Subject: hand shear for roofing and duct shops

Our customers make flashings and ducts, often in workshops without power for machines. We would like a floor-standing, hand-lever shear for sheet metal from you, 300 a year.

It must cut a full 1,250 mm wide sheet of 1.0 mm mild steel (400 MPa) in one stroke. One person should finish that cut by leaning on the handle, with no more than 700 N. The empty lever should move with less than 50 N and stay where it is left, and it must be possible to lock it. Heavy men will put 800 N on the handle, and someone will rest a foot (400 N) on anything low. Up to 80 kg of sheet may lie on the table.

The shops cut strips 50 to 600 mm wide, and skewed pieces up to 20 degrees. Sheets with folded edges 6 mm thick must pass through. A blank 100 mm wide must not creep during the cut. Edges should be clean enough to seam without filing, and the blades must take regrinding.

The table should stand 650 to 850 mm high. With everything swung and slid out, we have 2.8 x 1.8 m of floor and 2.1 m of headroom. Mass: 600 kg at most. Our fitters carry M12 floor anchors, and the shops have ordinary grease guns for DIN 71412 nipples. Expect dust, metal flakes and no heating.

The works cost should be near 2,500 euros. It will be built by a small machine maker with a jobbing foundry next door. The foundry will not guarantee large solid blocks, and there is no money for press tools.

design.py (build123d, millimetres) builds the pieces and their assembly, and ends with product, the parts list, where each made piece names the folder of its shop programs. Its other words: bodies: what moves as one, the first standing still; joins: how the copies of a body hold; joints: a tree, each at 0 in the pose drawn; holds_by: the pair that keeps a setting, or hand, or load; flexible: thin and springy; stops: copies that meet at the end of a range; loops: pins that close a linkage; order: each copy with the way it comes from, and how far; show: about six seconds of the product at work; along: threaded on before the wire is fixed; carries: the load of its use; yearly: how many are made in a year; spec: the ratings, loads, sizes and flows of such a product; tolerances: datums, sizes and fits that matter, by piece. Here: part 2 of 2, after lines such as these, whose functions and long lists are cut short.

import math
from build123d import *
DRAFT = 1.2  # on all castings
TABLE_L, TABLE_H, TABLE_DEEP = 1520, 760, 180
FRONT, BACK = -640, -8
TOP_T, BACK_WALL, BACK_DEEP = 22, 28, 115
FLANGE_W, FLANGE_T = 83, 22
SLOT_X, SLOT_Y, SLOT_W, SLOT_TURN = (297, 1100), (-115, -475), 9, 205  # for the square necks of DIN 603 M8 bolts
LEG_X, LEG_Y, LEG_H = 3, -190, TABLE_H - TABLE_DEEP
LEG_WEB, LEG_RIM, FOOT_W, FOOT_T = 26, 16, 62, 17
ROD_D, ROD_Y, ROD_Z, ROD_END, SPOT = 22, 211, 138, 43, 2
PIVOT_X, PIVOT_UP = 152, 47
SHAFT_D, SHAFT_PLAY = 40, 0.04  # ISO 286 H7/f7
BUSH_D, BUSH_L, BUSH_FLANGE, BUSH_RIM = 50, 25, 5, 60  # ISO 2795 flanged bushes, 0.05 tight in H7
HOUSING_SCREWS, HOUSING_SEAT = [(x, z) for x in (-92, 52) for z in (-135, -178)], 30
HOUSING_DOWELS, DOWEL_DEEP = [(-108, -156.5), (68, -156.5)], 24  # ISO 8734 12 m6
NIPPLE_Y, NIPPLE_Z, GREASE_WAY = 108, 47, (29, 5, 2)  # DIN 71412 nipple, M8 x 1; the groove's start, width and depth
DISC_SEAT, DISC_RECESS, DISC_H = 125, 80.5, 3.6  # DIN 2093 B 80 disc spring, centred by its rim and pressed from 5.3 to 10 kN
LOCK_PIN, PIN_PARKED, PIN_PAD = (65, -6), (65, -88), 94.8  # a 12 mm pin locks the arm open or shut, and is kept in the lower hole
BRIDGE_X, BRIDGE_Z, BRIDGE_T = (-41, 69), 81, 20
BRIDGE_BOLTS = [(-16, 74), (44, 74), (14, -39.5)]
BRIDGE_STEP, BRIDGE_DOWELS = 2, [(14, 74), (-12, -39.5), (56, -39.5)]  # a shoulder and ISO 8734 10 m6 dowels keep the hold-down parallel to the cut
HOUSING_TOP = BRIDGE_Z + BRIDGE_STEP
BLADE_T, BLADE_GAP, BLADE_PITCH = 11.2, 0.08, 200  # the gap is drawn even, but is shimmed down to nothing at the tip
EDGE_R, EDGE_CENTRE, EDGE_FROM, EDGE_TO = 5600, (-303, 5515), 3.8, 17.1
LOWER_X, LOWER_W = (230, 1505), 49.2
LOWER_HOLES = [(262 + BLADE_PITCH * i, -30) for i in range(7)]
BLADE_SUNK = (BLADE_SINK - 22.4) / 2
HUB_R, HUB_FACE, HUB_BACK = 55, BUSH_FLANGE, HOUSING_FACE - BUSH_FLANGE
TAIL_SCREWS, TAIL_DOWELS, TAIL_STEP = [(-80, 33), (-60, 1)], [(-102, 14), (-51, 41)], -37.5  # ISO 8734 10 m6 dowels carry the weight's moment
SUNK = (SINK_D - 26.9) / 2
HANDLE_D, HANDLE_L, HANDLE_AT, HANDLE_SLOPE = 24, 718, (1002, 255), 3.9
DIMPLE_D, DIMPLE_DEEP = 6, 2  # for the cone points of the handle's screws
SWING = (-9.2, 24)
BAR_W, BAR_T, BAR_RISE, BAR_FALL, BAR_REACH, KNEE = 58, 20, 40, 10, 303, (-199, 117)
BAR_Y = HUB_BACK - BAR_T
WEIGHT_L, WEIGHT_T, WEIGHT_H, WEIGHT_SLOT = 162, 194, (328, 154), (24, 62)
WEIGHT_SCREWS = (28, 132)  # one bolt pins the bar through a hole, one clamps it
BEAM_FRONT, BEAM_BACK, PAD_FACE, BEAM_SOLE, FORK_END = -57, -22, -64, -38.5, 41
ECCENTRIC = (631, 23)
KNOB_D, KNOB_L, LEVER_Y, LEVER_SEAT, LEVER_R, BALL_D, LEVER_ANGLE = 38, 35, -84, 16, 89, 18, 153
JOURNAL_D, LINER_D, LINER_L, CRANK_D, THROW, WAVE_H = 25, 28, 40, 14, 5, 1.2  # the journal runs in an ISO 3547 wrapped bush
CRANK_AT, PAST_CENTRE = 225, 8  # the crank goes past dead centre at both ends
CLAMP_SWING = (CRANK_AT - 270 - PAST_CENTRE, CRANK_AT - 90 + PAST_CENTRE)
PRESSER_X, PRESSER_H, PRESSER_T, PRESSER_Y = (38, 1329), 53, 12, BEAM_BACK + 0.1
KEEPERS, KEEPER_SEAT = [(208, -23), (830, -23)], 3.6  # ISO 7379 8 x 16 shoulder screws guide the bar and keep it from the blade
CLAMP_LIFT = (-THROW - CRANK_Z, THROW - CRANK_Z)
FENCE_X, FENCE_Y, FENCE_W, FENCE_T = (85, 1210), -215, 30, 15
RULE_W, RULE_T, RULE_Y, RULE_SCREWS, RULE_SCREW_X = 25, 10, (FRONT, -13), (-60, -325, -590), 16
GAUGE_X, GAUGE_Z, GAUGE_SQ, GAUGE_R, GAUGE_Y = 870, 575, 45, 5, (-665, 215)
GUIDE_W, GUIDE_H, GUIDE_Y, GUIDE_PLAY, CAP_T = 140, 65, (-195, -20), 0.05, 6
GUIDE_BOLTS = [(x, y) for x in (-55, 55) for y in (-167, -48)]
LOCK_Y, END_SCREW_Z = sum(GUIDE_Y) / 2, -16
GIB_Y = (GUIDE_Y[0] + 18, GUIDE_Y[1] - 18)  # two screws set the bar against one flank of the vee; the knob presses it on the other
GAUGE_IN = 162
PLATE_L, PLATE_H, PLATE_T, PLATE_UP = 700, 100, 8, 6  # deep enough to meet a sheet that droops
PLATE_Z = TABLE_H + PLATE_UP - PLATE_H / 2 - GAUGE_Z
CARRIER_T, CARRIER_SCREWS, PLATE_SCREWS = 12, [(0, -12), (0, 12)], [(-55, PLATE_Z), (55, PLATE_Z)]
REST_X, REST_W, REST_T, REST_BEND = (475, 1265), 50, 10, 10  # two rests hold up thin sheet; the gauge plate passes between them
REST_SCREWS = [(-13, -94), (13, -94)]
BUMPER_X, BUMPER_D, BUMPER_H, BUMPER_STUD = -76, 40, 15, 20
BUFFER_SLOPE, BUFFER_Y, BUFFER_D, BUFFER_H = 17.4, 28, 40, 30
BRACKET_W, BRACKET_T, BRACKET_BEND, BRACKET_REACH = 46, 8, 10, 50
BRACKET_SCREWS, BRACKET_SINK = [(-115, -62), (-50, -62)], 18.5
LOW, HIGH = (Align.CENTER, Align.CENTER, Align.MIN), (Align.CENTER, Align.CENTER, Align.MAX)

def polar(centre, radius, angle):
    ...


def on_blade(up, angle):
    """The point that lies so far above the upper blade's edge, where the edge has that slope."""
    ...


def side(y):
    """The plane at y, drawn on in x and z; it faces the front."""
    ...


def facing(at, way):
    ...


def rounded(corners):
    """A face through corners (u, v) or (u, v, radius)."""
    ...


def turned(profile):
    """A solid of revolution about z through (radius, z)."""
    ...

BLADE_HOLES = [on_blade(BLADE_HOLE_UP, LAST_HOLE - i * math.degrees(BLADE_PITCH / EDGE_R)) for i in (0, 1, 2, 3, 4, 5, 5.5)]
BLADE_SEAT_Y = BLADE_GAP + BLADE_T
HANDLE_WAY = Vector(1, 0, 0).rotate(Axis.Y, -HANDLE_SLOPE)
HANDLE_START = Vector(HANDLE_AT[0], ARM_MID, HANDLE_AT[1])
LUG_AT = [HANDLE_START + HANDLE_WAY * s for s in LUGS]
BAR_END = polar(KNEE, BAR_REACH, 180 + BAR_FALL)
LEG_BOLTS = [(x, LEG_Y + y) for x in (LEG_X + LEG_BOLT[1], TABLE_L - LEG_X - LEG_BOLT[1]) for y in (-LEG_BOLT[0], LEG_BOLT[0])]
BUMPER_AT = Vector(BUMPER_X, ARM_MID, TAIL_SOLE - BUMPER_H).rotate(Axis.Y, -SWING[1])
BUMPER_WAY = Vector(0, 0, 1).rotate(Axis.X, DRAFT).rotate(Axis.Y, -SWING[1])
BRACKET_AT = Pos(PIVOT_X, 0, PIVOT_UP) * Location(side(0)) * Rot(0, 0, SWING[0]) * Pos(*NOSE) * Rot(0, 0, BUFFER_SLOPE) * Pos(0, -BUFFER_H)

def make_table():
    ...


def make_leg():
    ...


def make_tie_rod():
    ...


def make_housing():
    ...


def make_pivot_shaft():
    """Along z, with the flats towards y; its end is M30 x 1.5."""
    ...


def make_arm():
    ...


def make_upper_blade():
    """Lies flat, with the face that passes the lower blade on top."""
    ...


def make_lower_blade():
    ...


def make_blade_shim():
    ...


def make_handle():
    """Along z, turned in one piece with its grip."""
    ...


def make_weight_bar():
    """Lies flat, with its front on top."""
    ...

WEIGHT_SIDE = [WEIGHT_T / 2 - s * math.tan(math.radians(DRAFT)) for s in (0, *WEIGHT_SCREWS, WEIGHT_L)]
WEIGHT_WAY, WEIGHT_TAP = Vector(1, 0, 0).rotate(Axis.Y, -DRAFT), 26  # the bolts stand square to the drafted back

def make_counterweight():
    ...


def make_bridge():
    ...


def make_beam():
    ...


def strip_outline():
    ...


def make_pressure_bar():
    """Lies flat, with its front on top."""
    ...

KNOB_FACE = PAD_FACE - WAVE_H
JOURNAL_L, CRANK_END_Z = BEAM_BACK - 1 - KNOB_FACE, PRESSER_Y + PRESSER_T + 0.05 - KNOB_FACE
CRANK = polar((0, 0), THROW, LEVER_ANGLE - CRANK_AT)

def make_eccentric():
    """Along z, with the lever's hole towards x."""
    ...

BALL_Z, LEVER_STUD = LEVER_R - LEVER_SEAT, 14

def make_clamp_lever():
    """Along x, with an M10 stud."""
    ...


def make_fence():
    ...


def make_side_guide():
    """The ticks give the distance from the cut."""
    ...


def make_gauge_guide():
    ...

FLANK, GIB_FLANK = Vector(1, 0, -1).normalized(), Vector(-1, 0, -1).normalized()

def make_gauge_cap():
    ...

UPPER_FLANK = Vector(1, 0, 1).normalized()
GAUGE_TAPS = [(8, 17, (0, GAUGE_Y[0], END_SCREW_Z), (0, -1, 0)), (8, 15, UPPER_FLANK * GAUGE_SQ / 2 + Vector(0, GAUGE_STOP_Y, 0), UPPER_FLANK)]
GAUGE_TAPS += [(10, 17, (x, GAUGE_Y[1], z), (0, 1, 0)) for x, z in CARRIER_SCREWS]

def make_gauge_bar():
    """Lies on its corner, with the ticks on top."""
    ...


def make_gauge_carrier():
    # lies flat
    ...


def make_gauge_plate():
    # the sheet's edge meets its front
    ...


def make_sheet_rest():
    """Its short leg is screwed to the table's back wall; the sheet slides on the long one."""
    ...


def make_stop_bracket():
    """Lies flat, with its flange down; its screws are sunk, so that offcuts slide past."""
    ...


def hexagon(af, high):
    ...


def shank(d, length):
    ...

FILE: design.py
def socket_screw(profile, key, deep):
    with BuildPart() as screw:
        add(turned(profile))
        with BuildSketch(Plane.XY.offset(profile[-1][1])):
            RegularPolygon(key / 2, 6, major_radius=False)
        extrude(amount=-deep, mode=Mode.SUBTRACT)
    return screw.part


def make_hex_bolt(d, length):
    with BuildPart() as bolt:
        add(hexagon(1.5 * d, 0.625 * d))
        add(turned([*shank(d, length), (d / 2, 0)]))
    return bolt.part


def make_cap_screw(d, length):
    head, key = {8: (6.5, 6), 10: (8, 8), 16: (12, 14)}[d]
    return socket_screw([*shank(d, length), (d / 2, 0), (head, 0), (head, 0.9 * d), (head - 0.09 * d, d)], key, 0.55 * d)


def make_sunk_screw(d, length):
    return socket_screw([*shank(d, length), (d / 2, -0.62 * d), (1.12 * d, 0)], 2 * d / 3, 0.44 * d)


def make_button_screw(d, length):
    head = 0.875 * d
    return socket_screw([*shank(d, length), (d / 2, 0), (head, 0), (head, 0.12 * d), (0.7 * d, 0.4 * d, d / 2), (0.42 * d, 0.55 * d)], d / 2 + 1, 0.35 * d)


def make_cone_screw(d, length):
    return socket_screw([(d / 8, -length), (d / 2, 3 * d / 8 - length), (d / 2, 0)], d / 2, 0.39 * d)


def make_shoulder_screw():
    return socket_screw([*shank(6, 11), (3, -2.6), (2.3, -2.6), (2.3, 0), (4, 0), (4, 16), (6.5, 16), (6.5, 21), (6, 21.5)], 4, 3.3)


def make_dowel(d, length):
    return turned([(d / 2 - 0.5, 0), (d / 2, 2), (d / 2, length - 0.5), (d / 2 - 0.5, length)])


def make_nut(d, af, high):
    with BuildPart() as nut:
        add(hexagon(af, high))
        Hole(d / 2)
    return nut.part


def ring(section):
    with BuildPart() as part:
        with BuildSketch(Plane.XZ):
            add(rounded(section))
        revolve()
    return part.part


def make_washer(bore, outside, thick):
    return ring([(bore / 2, 0), (outside / 2, 0), (outside / 2, thick), (bore / 2, thick)])


def make_bush():
    bore, seat, deep = SHAFT_D / 2, BUSH_D / 2 + 0.025, BUSH_FLANGE - BUSH_L
    return ring([(bore, deep), (seat - 0.5, deep), (seat, deep + 1.5), (seat, 0), (BUSH_RIM / 2, 0), (BUSH_RIM / 2, BUSH_FLANGE), (bore + 1, BUSH_FLANGE), (bore, BUSH_FLANGE - 1)])


def make_disc_spring():
    return ring([(40, 0), (40, 3), (20.5, DISC_H), (20.5, DISC_H - 3)])


def make_wave_washer():
    wave = lambda r: Edge.make_spline([(*polar((0, 0), r, a), 0.4 + 0.4 * math.cos(math.radians(3 * a))) for a in range(0, 360, 10)], periodic=True)
    with BuildPart() as washer:
        extrude(Face.make_surface_from_curves(wave(12.65), wave(17.5)), 0.4, dir=(0, 0, 1))
    return washer.part


def make_buffer_stud(d, length):
    return turned([*shank(8, length), (4, 0), (d / 2, 0), (d / 2, 2)])


def make_buffer(d, high):
    return turned([(d / 2, 2), (d / 2, high, 2)])


def make_grease_nipple():
    with BuildPart() as nipple:
        add(hexagon(9, 3))
        add(turned([*shank(8, 5.5), (4, 0), (3, 0), (3, 3), (2.45, 4.4), (2.45, 5.8), (3.25, 6.8), (3.25, 7.9), (1.6, 10.5)]))
    return nipple.part


def make_star_knob(d, high, hub, insert, deep):
    with BuildPart() as knob:
        with BuildSketch(Plane.XY.offset(high / 2)) as star:
            Circle(d / 2)
            with PolarLocations(d * 0.56, 7):
                Circle(d * 0.15, mode=Mode.SUBTRACT)
            fillet(star.vertices(), d * 0.06)
        extrude(amount=high / 2)
        chamfer(knob.faces().sort_by(Axis.Z)[-1].edges(), 1)
        Cylinder(hub / 2, high / 2, align=LOW)
        Cylinder(insert / 2, deep, align=LOW, mode=Mode.SUBTRACT)
    return knob.part


def make_carriage_bolt():
    with BuildPart() as bolt:
        add(turned([*shank(8, 50), (4, -28), (3.6, -28), (3.6, 0), (10, 0), (6, 4.5, 8), (1, 4.5)]))
        Box(8, 8, 5, align=HIGH)
    return bolt.part


DETENT_PIN_D = 12  # pin diameter
DETENT_PIN_GRIP = 40  # grip length, shoulder to ball
DETENT_PIN_TIP = 12.5  # length past the grip
DETENT_PIN_BALL = 5  # ball diameter
DETENT_PIN_OUT = 0.9  # how far the ball stands out
DETENT_PIN_SHOULDER = 17  # shoulder diameter
DETENT_PIN_ST = 3  # shoulder thickness
DETENT_PIN_TAB = 11  # height of the flattened end above the shoulder
DETENT_PIN_TT = 6  # thickness of the flattened end
DETENT_PIN_EYE = 3.4  # hole for the ring
DETENT_PIN_WIRE = 2.3  # ring wire
DETENT_PIN_RING = 32  # ring, outer diameter


def make_detent_pin_pin():
    up, down = (Align.CENTER, Align.CENTER, Align.MIN), (Align.CENTER, Align.CENTER, Align.MAX)
    with BuildPart() as pin:
        Cylinder(DETENT_PIN_D / 2, DETENT_PIN_ST + DETENT_PIN_TAB, align=up)
        fillet(pin.edges().sort_by(Axis.Z)[-1], 0.8)
        with Locations((DETENT_PIN_TT / 2 + DETENT_PIN_D, 0, DETENT_PIN_ST), (-DETENT_PIN_TT / 2 - DETENT_PIN_D, 0, DETENT_PIN_ST)):  # flats at the end
            Box(2 * DETENT_PIN_D, 2 * DETENT_PIN_D, DETENT_PIN_TAB, align=up, mode=Mode.SUBTRACT)
        with Locations(Location((0, 0, DETENT_PIN_ST + DETENT_PIN_TAB - DETENT_PIN_EYE / 2 - 1.5), (0, 90, 0))):
            Cylinder(DETENT_PIN_EYE / 2, 2 * DETENT_PIN_D, mode=Mode.SUBTRACT)
        Cylinder(DETENT_PIN_SHOULDER / 2, DETENT_PIN_ST, align=up)
        chamfer(pin.edges().filter_by(GeomType.CIRCLE).group_by(SortBy.RADIUS)[-1], 0.3)
        Cylinder(DETENT_PIN_D / 2, DETENT_PIN_GRIP + DETENT_PIN_TIP, align=down)
        chamfer(pin.edges().sort_by(Axis.Z)[0], 0.15 * DETENT_PIN_D)
        with Locations((DETENT_PIN_D / 2 + DETENT_PIN_OUT - DETENT_PIN_BALL / 2, 0, -DETENT_PIN_GRIP - DETENT_PIN_BALL / 2)):
            Sphere(DETENT_PIN_BALL / 2)
    return pin.part


def make_detent_pin_ring():
    with BuildPart() as ring:
        middle = DETENT_PIN_ST + DETENT_PIN_TAB - DETENT_PIN_EYE / 2 - 1.5 + (DETENT_PIN_RING - DETENT_PIN_WIRE) / 2
        with Locations(Location((0, 0, middle), (90, 0, 0))):
            Torus((DETENT_PIN_RING - DETENT_PIN_WIRE) / 2, DETENT_PIN_WIRE / 2)
    return ring.part


SET_SCREW_BRASS_D = 8  # thread, major diameter
SET_SCREW_BRASS_L = 8  # length with the tip
SET_SCREW_BRASS_PITCH = 1.25  # thread pitch, coarse
SET_SCREW_BRASS_KEY = 4  # hexagon socket, across flats
SET_SCREW_BRASS_SOCKET = 3  # socket depth
SET_SCREW_BRASS_TIP = 3.8  # tip diameter
SET_SCREW_BRASS_OUT = 1.9  # how far the tip stands out
SET_SCREW_BRASS_IN = 1.7  # how deep the tip sits in the screw


def make_set_screw_brass_screw():
    up = (Align.CENTER, Align.CENTER, Align.MIN)
    with BuildPart() as screw:
        with Locations((0, 0, SET_SCREW_BRASS_OUT)):
            Cylinder(SET_SCREW_BRASS_D / 2, SET_SCREW_BRASS_L - SET_SCREW_BRASS_OUT, align=up)
        chamfer(screw.edges().filter_by(GeomType.CIRCLE), 0.6 * SET_SCREW_BRASS_PITCH)
        with Locations((0, 0, SET_SCREW_BRASS_OUT)):
            Cylinder(SET_SCREW_BRASS_TIP / 2, SET_SCREW_BRASS_IN, align=up, mode=Mode.SUBTRACT)
        with BuildSketch(Plane.XY.offset(SET_SCREW_BRASS_L)):
            RegularPolygon(SET_SCREW_BRASS_KEY / 2, 6, major_radius=False)
        extrude(amount=-SET_SCREW_BRASS_SOCKET, mode=Mode.SUBTRACT)
    return screw.part


def make_set_screw_brass_tip():
    with BuildPart() as tip:
        Cylinder(SET_SCREW_BRASS_TIP / 2, SET_SCREW_BRASS_OUT + SET_SCREW_BRASS_IN, align=(Align.CENTER, Align.CENTER, Align.MIN))
        chamfer(tip.edges().sort_by(Axis.Z)[0], 0.08 * SET_SCREW_BRASS_TIP)
    return tip.part


if __name__ == "__main__":
    TOP, PIVOT = Pos(0, 0, TABLE_H), Pos(PIVOT_X, 0, TABLE_H + PIVOT_UP)
    GAUGE, RULE = Pos(GAUGE_X, 0, GAUGE_Z), TOP * Pos(TABLE_L - RULE_W, 0, 0)
    STOP = TOP * BRACKET_AT
    UP, DOWN, FORE, AFT, LEFT, RIGHT = (0, 0, 1), (0, 0, -1), (0, -1, 0), (0, 1, 0), (-1, 0, 0), (1, 0, 0)
    flat = lambda y: Location(side(y))
    RODS = [(LEG_Y + y, ROD_Z) for y in (-ROD_Y, ROD_Y)]
    ROD_SEATS = [facing((x, *rod), way) for x, way in ((LEG_X + SPOT, LEFT), (TABLE_L - LEG_X - SPOT, RIGHT)) for rod in RODS]
    LEG_SEAT = [facing((x, y, LEG_H - FLANGE_T), DOWN) for x, y in LEG_BOLTS]
    BEHIND = PIVOT * facing((0, DISC_SEAT, 0), AFT)
    BUMPER = PIVOT * facing(BUMPER_AT, BUMPER_WAY)
    HANDLE = PIVOT * Location(Plane(HANDLE_START, x_dir=FORE, z_dir=HANDLE_WAY))
    PARKED = PIVOT * Location(Plane((PIN_PARKED[0], PIN_PAD, PIN_PARKED[1]), x_dir=UP, z_dir=AFT))
    BAR_WAY = Vector(1, 0, 0).rotate(Axis.Y, -BAR_FALL)
    WEIGHT = PIVOT * Location(Plane((BAR_END[0], BAR_Y, BAR_END[1]), x_dir=AFT, z_dir=BAR_WAY)) * Pos(WEIGHT_SLOT[0] / 2, (BAR_W - WEIGHT_SLOT[1]) / 2, -2)
    PINNED, CLAMPED = (WEIGHT * facing((0, 0, z), WEIGHT_WAY) for z in WEIGHT_SCREWS)
    CAM = PIVOT * Location(Plane((ECCENTRIC[0], KNOB_FACE, ECCENTRIC[1]), x_dir=Vector(1, 0, 0).rotate(Axis.Y, -LEVER_ANGLE), z_dir=AFT))
    KNOBS = [TOP * Pos(x, FENCE_Y, FENCE_T) for x in SLOT_X]
    LOCK = GAUGE * facing(FLANK * (GAUGE_SQ / 2 + 12) + Vector(0, LOCK_Y, 0), FLANK)
    GIBS = [GAUGE * facing(GIB_FLANK * GAUGE_SQ / 2 + Vector(0, y, 0), GIB_FLANK) for y in GIB_Y]
    BUFFER = STOP * facing((0, 0, -BUFFER_Y), (0, 1, 0))
    GAUGE_END = GAUGE * facing(*GAUGE_TAPS[0][2:])

    leg, tie_rod, bush = make_leg(), make_tie_rod(), make_bush()
    sunk10, dowel10, bolt16 = make_sunk_screw(10, 30), make_dowel(10, 30), make_hex_bolt(16, 45)
    assembly = Compound(children=[
        TOP * make_table(),  # Table-1
        Location(Plane((LEG_X, LEG_Y, 0), x_dir=AFT, z_dir=RIGHT)) * leg,  # Leg-1
        Location(Plane((TABLE_L - LEG_X, LEG_Y, 0), x_dir=FORE, z_dir=LEFT)) * leg,  # Leg-2
        *[facing((LEG_X + LEG_WEB - SPOT, *rod), RIGHT) * tie_rod for rod in RODS],  # Tie rod
        *[at * make_washer(17, 30, 3) for at in ROD_SEATS],  # Rod washer
        *[at * Pos(0, 0, 3) * make_nut(16, 24, 14.8) for at in ROD_SEATS],  # Rod nut
        *[at * make_washer(13, 24, 2.5) for at in LEG_SEAT],  # Leg washer
        *[at * Pos(0, 0, 2.5) * make_hex_bolt(12, 45) for at in LEG_SEAT],  # Leg bolt
        *[TOP * flat(-BLADE_T) * Pos(x, -LOWER_W) * make_blade_shim() for x, _ in LOWER_HOLES],  # Blade shim
        TOP * make_lower_blade(),  # Lower blade-1
        *[TOP * facing((x, -BLADE_SUNK, z), AFT) * sunk10 for x, z in LOWER_HOLES],  # Lower blade screw
        PIVOT * make_housing(),  # Pivot housing-1
        *[PIVOT * facing((x, HOUSING_SEAT, z), AFT) * make_cap_screw(16, 65) for x, z in HOUSING_SCREWS],  # Housing screw
        *[PIVOT * facing((x, BACK - DOWEL_DEEP, z), AFT) * make_dowel(12, 60) for x, z in HOUSING_DOWELS],  # Housing dowel
        PARKED * make_detent_pin_pin(),  # Lock pin-1
        PARKED * make_detent_pin_ring(),  # Lock pin ring-1
        PIVOT * Pos(0, NIPPLE_Y, NIPPLE_Z) * make_grease_nipple(),  # Grease nipple-1
        BUMPER * make_buffer_stud(BUMPER_D, BUMPER_STUD),  # Bumper stud-1
        BUMPER * make_buffer(BUMPER_D, BUMPER_H),  # Bumper-1
        PIVOT * Rot(-90, 0, 0) * make_pivot_shaft(),  # Pivot shaft-1
        BEHIND * make_disc_spring(),  # Disc spring-1
        BEHIND * Pos(0, 0, DISC_H) * make_washer(31, 56, 4),  # Pivot washer-1
        *[BEHIND * Pos(0, 0, DISC_H + 4 + z) * make_nut(30, 46, 15) for z in (0, 15)],  # Pivot nut
        PIVOT * make_arm(),  # Arm-1
        *[PIVOT * facing((0, y, 0), way) * bush for y, way in ((HUB_FACE, FORE), (HUB_BACK, AFT))],  # Pivot bush
        PIVOT * flat(BLADE_SEAT_Y) * make_upper_blade(),  # Upper blade-1
        *[PIVOT * facing((x, BLADE_GAP + BLADE_SUNK, z), FORE) * sunk10 for x, z in BLADE_HOLES],  # Upper blade screw
        HANDLE * make_handle(),  # Handle-1
        *[PIVOT * facing(at - Vector(0, HANDLE_D / 2 - DIMPLE_DEEP + 10, 0), FORE) * make_cone_screw(8, 10) for at in LUG_AT],  # Handle screw
        PIVOT * flat(HUB_BACK) * make_weight_bar(),  # Weight bar-1
        *[PIVOT * facing((x, HUB_BACK - SUNK, z), AFT) * make_sunk_screw(12, 35) for x, z in TAIL_SCREWS],  # Weight bar screw
        *[PIVOT * facing((x, BAR_Y - 15, z), AFT) * dowel10 for x, z in TAIL_DOWELS],  # Weight bar dowel
        WEIGHT * make_counterweight(),  # Counterweight-1
        PINNED * Pos(0, 0, WEIGHT_SIDE[1]) * make_washer(13, 24, 2.5),  # Weight washer-1
        PINNED * Pos(0, 0, WEIGHT_SIDE[1] + 2.5) * make_hex_bolt(12, 110),  # Weight pin bolt-1
        CLAMPED * Pos(0, 0, WEIGHT_SIDE[2]) * make_nut(12, 18, 6),  # Weight nut-1
        CLAMPED * Pos(0, 0, BAR_T - WEIGHT_SLOT[0] / 2 + 100.1) * make_hex_bolt(12, 100),  # Weight clamp bolt-1
        PIVOT * Pos(0, 0, BRIDGE_Z) * make_bridge(),  # Bridge-1
        *[PIVOT * Pos(x, y, BRIDGE_Z + BRIDGE_T) * make_washer(17, 30, 3) for x, y in BRIDGE_BOLTS[:2]],  # Bridge washer
        *[PIVOT * Pos(x, y, BRIDGE_Z + BRIDGE_T + 3) * bolt16 for x, y in BRIDGE_BOLTS[:2]],  # Bridge bolt
        PIVOT * Pos(*BRIDGE_BOLTS[2], BRIDGE_Z + BRIDGE_T) * bolt16,  # Beam bolt-1
        *[PIVOT * Pos(*at, z - 15) * dowel10 for at, z in zip(BRIDGE_DOWELS, (HOUSING_TOP, BRIDGE_Z, BRIDGE_Z))],  # Bridge dowel
        PIVOT * make_beam(),  # Hold-down beam-1
        PIVOT * facing((ECCENTRIC[0], PAD_FACE + 1, ECCENTRIC[1]), AFT) * make_washer(JOURNAL_D, LINER_D + 0.05, LINER_L),  # Eccentric bush-1
        *[PIVOT * facing((x, BEAM_BACK - KEEPER_SEAT, z), AFT) * make_shoulder_screw() for x, z in KEEPERS],  # Shoulder screw
        PIVOT * flat(PRESSER_Y + PRESSER_T) * make_pressure_bar(),  # Pressure bar-1
        PIVOT * flat(PRESSER_Y + PRESSER_T) * extrude(strip_outline(), PRESSER_T, dir=UP),  # Rubber strip-1
        CAM * make_eccentric(),  # Eccentric-1
        CAM * make_wave_washer(),  # Wave washer-1
        CAM * Pos(LEVER_SEAT, 0, LEVER_Y - KNOB_FACE) * make_clamp_lever(),  # Clamp lever-1
        CAM * Pos(*CRANK, CRANK_END_Z) * make_washer(6.4, 25, 1.5),  # Crank washer-1
        CAM * Pos(*CRANK, CRANK_END_Z + 1.5) * make_button_screw(6, 12),  # Crank screw-1
        STOP * make_stop_bracket(),  # Stop bracket-1
        *[STOP * facing((x, y, 0.3), DOWN) * make_sunk_screw(8, 25) for x, y in BRACKET_SCREWS],  # Bracket screw
        BUFFER * make_buffer_stud(BUFFER_D, 23),  # Buffer stud-1
        BUFFER * make_buffer(BUFFER_D, BUFFER_H),  # Buffer-1
        BUFFER * facing((0, 0, -BRACKET_T), DOWN) * make_nut(8, 13, 6.8),  # Buffer nut-1
        RULE * make_side_guide(),  # Side guide-1
        *[RULE * Pos(RULE_SCREW_X, y, RULE_T - 0.18) * make_sunk_screw(6, 20) for y in RULE_SCREWS],  # Side guide screw
        TOP * Pos(0, FENCE_Y, 0) * make_fence(),  # Fence-1
        *[TOP * Pos(x, FENCE_Y, -TOP_T) * Rot(180, 0, 0) * make_carriage_bolt() for x in SLOT_X],  # Fence bolt
        *[at * make_washer(8.4, 16, 1.6) for at in KNOBS],  # Fence washer
        *[at * Pos(0, 0, 1.6) * make_star_knob(40, 26, 14, 10.5, 15) for at in KNOBS],  # Fence knob
        *[at * Pos(0, 0, 1.6) * ring([(4, 0), (5.25, 0), (5.25, 15), (4, 15)]) for at in KNOBS],  # Fence knob bush
        GAUGE * make_gauge_guide(),  # Gauge guide-1
        GAUGE * make_gauge_cap(),  # Gauge cap-1
        *[GAUGE * facing((x, y, -CAP_T), DOWN) * make_hex_bolt(12, 90) for x, y in GUIDE_BOLTS],  # Guide bolt
        *[at * make_set_screw_brass_screw() for at in GIBS],  # Gib screw
        *[at * make_set_screw_brass_tip() for at in GIBS],  # Gib tip
        LOCK * make_star_knob(32, 21, 12, 7, 13),  # Gauge knob-1
        LOCK * turned([*shank(6, 12), (3, 0), (3.5, 0), (3.5, 13)]),  # Gauge knob stud-1
        GAUGE * make_gauge_bar(),  # Gauge bar-1
        GAUGE_END * make_washer(9, 28, 3),  # End washer-1
        GAUGE_END * Pos(0, 0, 3) * make_button_screw(8, 16),  # End screw-1
        GAUGE * facing(*GAUGE_TAPS[1][2:]) * make_cap_screw(8, 12),  # Gauge stop screw-1
        GAUGE * flat(GAUGE_Y[1] + CARRIER_T) * make_gauge_carrier(),  # Gauge carrier-1
        GAUGE * Pos(0, GAUGE_Y[1] - PLATE_T / 2, PLATE_Z) * make_gauge_plate(),  # Gauge plate-1
        *[GAUGE * facing((x, GAUGE_Y[1] + CARRIER_T, z), AFT) * make_cap_screw(10, 25) for x, z in CARRIER_SCREWS],  # Carrier screw
        *[GAUGE * facing((x, GAUGE_Y[1] + CARRIER_T, z), AFT) * make_cap_screw(8, 20) for x, z in PLATE_SCREWS],  # Plate screw
        *[TOP * Pos(x, 0, 0) * make_sheet_rest() for x in REST_X],  # Sheet rest
        *[TOP * facing((x + dx, BACK + REST_T, z), AFT) * make_cap_screw(10, 25) for x in REST_X for dx, z in REST_SCREWS],  # Rest screw
    ])


def copies(name, count):
    return [f"{name}-{i + 1}" for i in range(count)]


def made(folder, material, finish):
    return {"folder": folder, "material": material, "finish": finish}


def thread(male, d, pitch, start, end):
    return {"male": male, "d": d, "pitch": pitch, "from": start, "to": end}


def put(names, way, travel):
    return {"put": names if isinstance(names, list) else [names], "from": list(way), "travel": travel}


X, Y, Z = Vector(1, 0, 0), Vector(0, 1, 0), Vector(0, 0, 1)
DARK, LIGHT, BLACK, BRIGHT = "#38383a paint", "#d9d9d9 paint", "blackened steel", "bright steel"
AXIS = Vector(PIVOT_X, 0, TABLE_H + PIVOT_UP)
CAM_AXIS = AXIS + Vector(ECCENTRIC[0], BEAM_BACK, ECCENTRIC[1])
CRANK_PIN = CAM_AXIS + Vector(THROW, 6, 0).rotate(Axis.Y, -CRANK_AT)
BUFFER_WAY = Z.rotate(Axis.Y, -BUFFER_SLOPE - SWING[0])
WEIGHT_BACK = Y.rotate(Axis.Z, -DRAFT).rotate(Axis.Y, -BAR_FALL)
CUT_FORCE = 0.3 * 320 / math.tan(math.radians(EDGE_TO + SWING[0]))  # 1 mm steel that shears at 320 MPa, at the blade's tip
GRIP_AT = AXIS + HANDLE_START + HANDLE_WAY * (HANDLE_L + 75)
NECK_STOP = 4 - math.sqrt((SLOT_W / 2) ** 2 - 4**2)  # the square neck meets the slot's round end
FENCE_RANGE = [SLOT_Y[1] + NECK_STOP - FENCE_Y, SLOT_Y[0] - NECK_STOP - FENCE_Y]
GAUGE_RANGE = [-GAUGE_IN, GUIDE_Y[0] - GAUGE_Y[0]]
BLADE_SCREW = {"bought": "ISO10642 M10x30", "finish": BLACK}
DOWEL = {"bought": "hardened dowel pin 10 m6 x 30, steel, ISO 8734", "material": "bearing steel 100Cr6", "finish": BRIGHT, "grams": 18.5}
DETENT_PIN, GIB_SCREW = "detent pin 12 x 40 with ring, stainless, 68 kN double shear", "set screw with brass tip M8 x 8, socket 4"
FENCE_KNOB, GAUGE_KNOB = "star knob 40, M8 threaded bush, DIN 6336", "star knob 32, M6x12 stud, DIN 6336"
RUBBER_BUFFER, PU_BUMPER = "rubber buffer 40 x 30, form D, one M8 stud", "polyurethane bumper 40 x 15, 90 Shore A, one M8 stud"

product = {
    "name": "Manual lever sheet metal shear, 1250 x 1 mm",
    "yearly": 300,
    "pieces": {
        "Table": made("table", "cast iron", DARK),  # its milled top and seats are masked and stay bare
        "Leg": made("leg", "cast iron", DARK),
        "Tie rod": made("tie_rod", "mild steel S235", DARK),
        "Pivot housing": made("pivot_housing", "cast iron", DARK),
        "Pivot shaft": made("pivot_shaft", "alloy steel 42CrMo4", BRIGHT),
        "Arm": made("arm", "ductile iron", LIGHT),
        "Upper blade": made("upper_blade", "tool steel D2", BRIGHT),
        "Lower blade": made("lower_blade", "tool steel D2", BRIGHT),
        "Blade shim": made("blade_shim", "stainless steel 304", "stainless steel"),
        "Handle": made("handle", "alloy steel 42CrMo4", "chrome"),
        "Weight bar": made("weight_bar", "structural steel S355", LIGHT),
        "Counterweight": made("counterweight", "cast iron", "#f7b500 paint"),
        "Bridge": made("bridge", "structural steel S355", DARK),
        "Hold-down beam": made("hold_down_beam", "ductile iron", LIGHT),
        "Pressure bar": made("pressure_bar", "steel C45", "zinc steel"),
        "Eccentric": made("eccentric", "alloy steel 42CrMo4", "zinc steel") | {"threads": [thread(False, 10, 1.5, [LEVER_SEAT, 0, LEVER_Y - KNOB_FACE], [LEVER_SEAT - 17, 0, LEVER_Y - KNOB_FACE])]},
        "Clamp lever": made("clamp_lever", "steel C45", "zinc steel") | {"threads": [thread(True, 10, 1.5, [-LEVER_STUD, 0, 0], [-3, 0, 0])]},
        "Stop bracket": made("stop_bracket", "mild steel S235", DARK),
        "Side guide": made("side_guide", "mild steel S235", "zinc steel"),
        "Fence": made("fence", "mild steel S235", BLACK),
        "Gauge guide": made("gauge_guide", "cast iron", DARK),
        "Gauge cap": made("gauge_cap", "mild steel S235", DARK),
        "Gauge bar": made("gauge_bar", "steel C45", BRIGHT),
        "Gauge carrier": made("gauge_carrier", "mild steel S235", "zinc steel"),
        "Gauge plate": made("gauge_plate", "mild steel S235", "zinc steel"),
        "Sheet rest": made("sheet_rest", "mild steel S235", "zinc steel"),
        "Rod washer": {"bought": "ISO7089 M16", "finish": BLACK},
        "Rod nut": {"bought": "ISO4032 M16", "finish": BLACK},
        "Leg washer": {"bought": "ISO7089 M12", "finish": BLACK},
        "Leg bolt": {"bought": "ISO4017 M12x45", "finish": BLACK},
        "Lower blade screw": BLADE_SCREW, "Upper blade screw": BLADE_SCREW,
        "Weight bar screw": {"bought": "ISO10642 M12x35", "finish": BLACK},
        "Bracket screw": {"bought": "ISO10642 M8x25", "finish": BLACK},
        "Carrier screw": {"bought": "ISO4762 M10x25", "finish": BLACK},
        "Rest screw": {"bought": "ISO4762 M10x25", "finish": BLACK},
        "Plate screw": {"bought": "ISO4762 M8x20", "finish": BLACK},
        "Guide bolt": {"bought": "ISO4017 M12x90", "finish": BLACK},
        "Weight clamp bolt": {"bought": "ISO4017 M12x100", "finish": BLACK},
        "Weight nut": {"bought": "ISO4035 M12", "finish": BLACK},
        "Weight pin bolt": {"bought": "ISO4017 M12x110", "finish": BLACK},
        "Weight washer": {"bought": "ISO7089 M12", "finish": BLACK},
        "Housing screw": {"bought": "ISO4762 M16x65", "finish": BLACK},
        "Pivot washer": {"bought": "ISO7089 M30"},
        "Pivot nut": {"bought": "ISO4035 M30x1.5"},
        "Buffer nut": {"bought": "ISO4032 M8"},
        "Handle screw": {"bought": "cone point set screw M8 x 10, ISO 4027, 45H", "material": "alloy steel", "finish": BLACK, "grams": 2.6, "threads": [thread(True, 8, 1.25, [0, 0, -7], [0, 0, 0])]},
        "Bridge washer": {"bought": "ISO7089 M16", "finish": BLACK},
        "Bridge bolt": {"bought": "ISO4017 M16x45", "finish": BLACK},
        "Beam bolt": {"bought": "ISO4017 M16x45"},
        "Weight bar dowel": DOWEL, "Bridge dowel": DOWEL,
        "Housing dowel": DOWEL | {"bought": "hardened dowel pin 12 m6 x 60, steel, ISO 8734", "grams": 53},
        "Lock pin": {"bought": DETENT_PIN, "material": "stainless steel 304", "finish": "stainless steel", "grams": 56},
        "Lock pin ring": {"bought": DETENT_PIN, "material": "stainless steel 304", "finish": "stainless steel", "grams": 3},
        "Shoulder screw": {"bought": "shoulder screw 8 x 16, M6, ISO 7379, 12.9", "material": "alloy steel 12.9", "finish": BLACK, "grams": 13.5, "threads": [thread(True, 6, 1, [0, 0, -2.6], [0, 0, -11])]},
        "Eccentric bush": {"bought": "wrapped composite bush 25 x 28 x 40, PTFE lined, ISO 3547", "material": "steel, bronze and PTFE", "finish": "bronze", "grams": 37},
        "Rubber strip": {"bought": "self-adhesive solid rubber strip 12 x 5, NBR 40 Shore A, off the roll", "material": "rubber NBR", "finish": "black rubber", "grams": 93},
        "Gib screw": {"bought": GIB_SCREW, "material": "steel, 45H", "finish": BLACK, "grams": 1.5, "threads": [thread(True, 8, 1.25, [0, 0, 1.9], [0, 0, 8])]},
        "Gib tip": {"bought": GIB_SCREW, "material": "brass", "finish": "brass", "grams": 0.35},
        "Crank screw": {"bought": "ISO7380 M6x12"},
        "Side guide screw": {"bought": "ISO10642 M6x20"},
        "Fence washer": {"bought": "ISO7089 M8", "finish": BLACK},
        "End screw": {"bought": "ISO7380 M8x16"},
        "Gauge stop screw": {"bought": "ISO4762 M8x12"},
        "Pivot bush": {"bought": "flanged sintered bush 40 x 50 x 25, flange 60 x 5", "material": "sintered bronze", "finish": "bronze", "grams": 150},
        "Disc spring": {"bought": "disc spring 80 x 41 x 3, series B, pressed from 5.3 to 3.6 high, 10500 N", "material": "spring steel 51CrV4", "finish": BLACK, "grams": 87},
        "Wave washer": {"bought": "wave spring washer 25 x 35 x 0.4, for 25 mm shaft, 60 N", "material": "spring steel", "finish": BRIGHT, "grams": 1.4, "flexible": True},
        "Crank washer": {"bought": "large or penny washer M6, 25 x 1.5, zinc steel", "material": "mild steel", "finish": "zinc steel", "grams": 5.4},
        "End washer": {"bought": "extra large washer M8, 28 x 3, ISO 7094", "material": "mild steel", "finish": "zinc steel", "grams": 13},
        "Grease nipple": {"bought": "cone-head grease nipple M8 x 1", "material": "zinc steel", "finish": "zinc steel", "grams": 4.4, "threads": [thread(True, 8, 1, [0, 0, -5.5], [0, 0, 0])]},
        "Buffer": {"bought": RUBBER_BUFFER, "material": "rubber NR", "finish": "black rubber", "grams": 41},
        "Buffer stud": {"bought": RUBBER_BUFFER, "material": "zinc steel", "finish": "zinc steel", "grams": 29, "threads": [thread(True, 8, 1.25, [0, 0, 0], [0, 0, -23])]},
        "Bumper": {"bought": PU_BUMPER, "material": "rubber PU", "finish": "black rubber", "grams": 20},
        "Bumper stud": {"bought": PU_BUMPER, "material": "zinc steel", "finish": "zinc steel", "grams": 28, "threads": [thread(True, 8, 1.25, [0, 0, 0], [0, 0, -BUMPER_STUD])]},
        "Fence bolt": {"bought": "carriage bolt M8 x 50, DIN 603, class 4.6, zinc plated", "material": "zinc steel", "finish": "zinc steel", "grams": 23, "threads": [thread(True, 8, 1.25, [0, 0, -50], [0, 0, -28])]},
        "Fence knob": {"bought": FENCE_KNOB, "material": "pa6, glass-filled", "finish": "black plastic", "grams": 16.5},
        "Fence knob bush": {"bought": FENCE_KNOB, "material": "zinc steel", "finish": "zinc steel", "grams": 4, "threads": [thread(False, 8, 1.25, [0, 0, 0], [0, 0, 14])]},
        "Gauge knob": {"bought": GAUGE_KNOB, "material": "pa6, glass-filled", "finish": "black plastic", "grams": 9},
        "Gauge knob stud": {"bought": GAUGE_KNOB, "material": "zinc steel", "finish": "zinc steel", "grams": 6, "threads": [thread(True, 6, 1, [0, 0, 0], [0, 0, -12])]},
    },
    "bodies": {
        "frame": ["Table-1"],
        "arm": ["Arm-1", "Upper blade-1", "Handle-1", "Weight bar-1", "Counterweight-1", "Weight pin bolt-1", "Weight washer-1", "Weight clamp bolt-1", "Weight nut-1", *copies("Pivot bush", 2),
                *copies("Upper blade screw", 7), *copies("Handle screw", 2), *copies("Weight bar screw", 2), *copies("Weight bar dowel", 2)],
        "eccentric": ["Eccentric-1", "Clamp lever-1", "Crank washer-1", "Crank screw-1"],
        "pressure bar": ["Pressure bar-1", "Rubber strip-1"],
        "fence": ["Fence-1", *copies("Fence bolt", 2), *copies("Fence washer", 2), *copies("Fence knob", 2), *copies("Fence knob bush", 2)],
        "back gauge": ["Gauge bar-1", "End washer-1", "End screw-1", "Gauge stop screw-1", "Gauge carrier-1", "Gauge plate-1", *copies("Carrier screw", 2), *copies("Plate screw", 2)],
    },
    "joins": [
        *([piece, "Arm-1", "press"] for piece in copies("Pivot bush", 2) + copies("Weight bar dowel", 2)), *([pin, "Table-1", "press"] for pin in copies("Housing dowel", 2)),
        ["Bridge dowel-1", "Pivot housing-1", "press"], *([piece, "Hold-down beam-1", "press"] for piece in ("Bridge dowel-2", "Bridge dowel-3", "Eccentric bush-1")),
        ["Rubber strip-1", "Pressure bar-1", "glue"], ["Lock pin-1", "Pivot housing-1", "snap"],
    ],
    "joints": [
        {"name": "cut", "type": "hinge", "on": "frame", "moves": "arm", "at": AXIS + Y * 29, "axis": -Y, "range": SWING, "holds_by": ["Pivot bush-2", "Pivot housing-1"]},
        {"name": "clamp", "type": "hinge", "on": "frame", "moves": "eccentric", "at": CAM_AXIS - Y * 20, "axis": Y, "range": CLAMP_SWING, "holds_by": ["Wave washer-1", "Eccentric-1"]},
        # The pressure bar also rocks a little on the crank, to bear evenly
        {"name": "lift", "type": "slide", "on": "frame", "moves": "pressure bar", "at": CRANK_PIN, "axis": Z, "range": CLAMP_LIFT},
        {"name": "fence", "type": "slide", "on": "frame", "moves": "fence", "at": [SLOT_X[0], FENCE_Y, TABLE_H], "axis": Y, "range": FENCE_RANGE, "holds_by": ["Fence-1", "Table-1"]},
        {"name": "gauge", "type": "slide", "on": "frame", "moves": "back gauge", "at": [GAUGE_X, LOCK_Y, GAUGE_Z], "axis": Y, "range": GAUGE_RANGE, "holds_by": ["Gauge knob stud-1", "Gauge bar-1"]},
    ],
    "loops": [{"type": "slot", "between": ["pressure bar", "eccentric"], "at": CRANK_PIN, "axis": Y, "along": X}],
    "stops": [
        {"joint": "cut", "at": SWING[0], "between": ["Arm-1", "Buffer-1"]},
        {"joint": "cut", "at": SWING[1], "between": ["Arm-1", "Bumper-1"]},
        *({"joint": "clamp", "at": end, "between": ["Eccentric-1", "Pressure bar-1"]} for end in CLAMP_SWING),
        *({"joint": "fence", "at": end, "between": ["Fence bolt-1", "Table-1"]} for end in FENCE_RANGE),
        {"joint": "gauge", "at": GAUGE_RANGE[0], "between": ["Gauge stop screw-1", "Gauge guide-1"]},
        {"joint": "gauge", "at": GAUGE_RANGE[1], "between": ["End washer-1", "Gauge cap-1"]},
    ],
    "order": [
        {"put": ["Leg-1"]}, put(copies("Tie rod", 2), X, 60), put("Leg-2", X, 120),
        put(copies("Rod washer", 4)[:2], -X, 30), put(copies("Rod nut", 4)[:2], -X, 30), put(copies("Rod washer", 4)[2:], X, 30), put(copies("Rod nut", 4)[2:], X, 30),
        put("Table-1", Z, 50), put(copies("Leg washer", 4), -Z, 20), put(copies("Leg bolt", 4), -Z, 55),
        put(copies("Blade shim", 7), Y, 20), put("Lower blade-1", Y, 30), put(copies("Lower blade screw", 7), Y, 45),
        # The bare housing is set with its top parallel to the table's, and then dowelled
        put("Pivot housing-1", Y, 30), put(copies("Housing screw", 4), Y, 100), put(copies("Housing dowel", 2), Y, 95),
        put("Grease nipple-1", Z, 20), put(["Bumper stud-1", "Bumper-1"], BUMPER_WAY, 30), put(["Lock pin-1", "Lock pin ring-1"], Y, 60),
        put("Stop bracket-1", Y, 30), put(copies("Bracket screw", 2), Y, 35), put(["Buffer stud-1", "Buffer-1"], BUFFER_WAY, 35), put("Buffer nut-1", -BUFFER_WAY, 25),
        {"group": "arm", "steps": [
            {"put": ["Arm-1"]}, put("Pivot bush-1", -Y, 30), put("Pivot bush-2", Y, 30), put("Upper blade-1", -Y, 20), put(copies("Upper blade screw", 7), -Y, 45),
            put("Weight bar-1", Y, 30), put(copies("Weight bar screw", 2), Y, 45), put(copies("Weight bar dowel", 2), Y, 40)]},
        put("@arm", Z, 200), put("Pivot shaft-1", -Y, 190), put("Disc spring-1", Y, 50), put("Pivot washer-1", Y, 50), put("Pivot nut-1", Y, 50), put("Pivot nut-2", Y, 50),
        # The lock pin holds the arm open until the weight is on
        put("Handle-1", HANDLE_WAY, 360), put(copies("Handle screw", 2), -Y, 20),
        put("Counterweight-1", -X.rotate(Axis.Y, -BAR_FALL), 170), put(["Weight washer-1", "Weight nut-1"], WEIGHT_BACK, 20), put(["Weight pin bolt-1", "Weight clamp bolt-1"], WEIGHT_BACK, 120),
        {"group": "hold-down", "steps": [
            {"put": ["Hold-down beam-1"]}, put("Eccentric bush-1", Y, 45), put("Wave washer-1", -Y, 20), put("Eccentric-1", -Y, 70), put("Clamp lever-1", X.rotate(Axis.Y, -LEVER_ANGLE), 25),
            put("Pressure bar-1", Y, 25), put("Rubber strip-1", -Z, 15), put("Crank washer-1", Y, 15), put("Crank screw-1", Y, 20), put(copies("Shoulder screw", 2), Y, 35)]},
        put("@hold-down", -Y, 70), put("Bridge-1", Z, 30), put(copies("Bridge washer", 2), Z, 20), put([*copies("Bridge bolt", 2), "Beam bolt-1"], Z, 55), put(copies("Bridge dowel", 3), Z, 40),
        put("Side guide-1", Z, 20), put(copies("Side guide screw", 3), Z, 30),
        put("Fence-1", Z, 30), put(copies("Fence bolt", 2), -Z, 60), put(copies("Fence washer", 2), Z, 25), put(["Fence knob-1", "Fence knob bush-1"], Z, 25), put(["Fence knob-2", "Fence knob bush-2"], Z, 25),
        put("Gauge guide-1", -Z, 40), put("Gauge cap-1", -Z, 40), put(copies("Guide bolt", 4), -Z, 100),
        {"group": "back gauge", "steps": [
            {"put": ["Gauge bar-1"]}, put("Gauge stop screw-1", UPPER_FLANK, 20), put("Gauge carrier-1", Y, 20), put(copies("Carrier screw", 2), Y, 35), put("Gauge plate-1", -Y, 20), put(copies("Plate screw", 2), Y, 30)]},
        put("@back gauge", Y, 700), put("End washer-1", -Y, 15), put("End screw-1", -Y, 25), put(["Gauge knob-1", "Gauge knob stud-1"], FLANK, 20),
        *(put([screw, tip], GIB_FLANK, 15) for screw, tip in zip(copies("Gib screw", 2), copies("Gib tip", 2))),
        put(copies("Sheet rest", 2), Y, 30), put(copies("Rest screw", 4), Y, 40),
    ],
    "show": [
        {"move": {"cut": SWING[1], "clamp": CLAMP_SWING[1]}, "seconds": 1.3},
        {"move": {"gauge": 150, "fence": -200}, "seconds": 1},
        {"move": {"clamp": CLAMP_SWING[0]}, "seconds": 0.8},
        {"move": {"cut": SWING[0]}, "seconds": 1.8},
        {"move": {"cut": 0, "clamp": 0, "gauge": 0, "fence": 0}, "seconds": 1.1},
    ],
    "tolerances": {"together": [["Table", "Pivot housing"], ["Pivot housing", "Bridge"], ["Bridge", "Hold-down beam"], ["Arm", "Weight bar"]]},
    "carries": [{"on": ["Table-1"], "newtons": 1000}],
    "spec": {
        "size": [2390, 1120, 1130], "grams": 524000,
        "mates": [["Leg-1", "floor anchors"], ["Leg-2", "floor anchors"], ["Grease nipple-1", "grease gun coupler, DIN 71412"]],
        "work": [{"drive": "cut", "by": "arm", "out": "cut", "travel": SWING[1] - SWING[0], "newtons": CUT_FORCE * on_blade(0, EDGE_TO)[0]}, {"drive": "clamp", "by": "hand", "out": "lift", "travel": 2 * THROW, "newtons": 300}],
        "loads": [{"on": "Handle-1", "newtons": 800, "way": -Z, "at": GRIP_AT}, {"joint": "clamp", "newtons": 100}],
    },
}
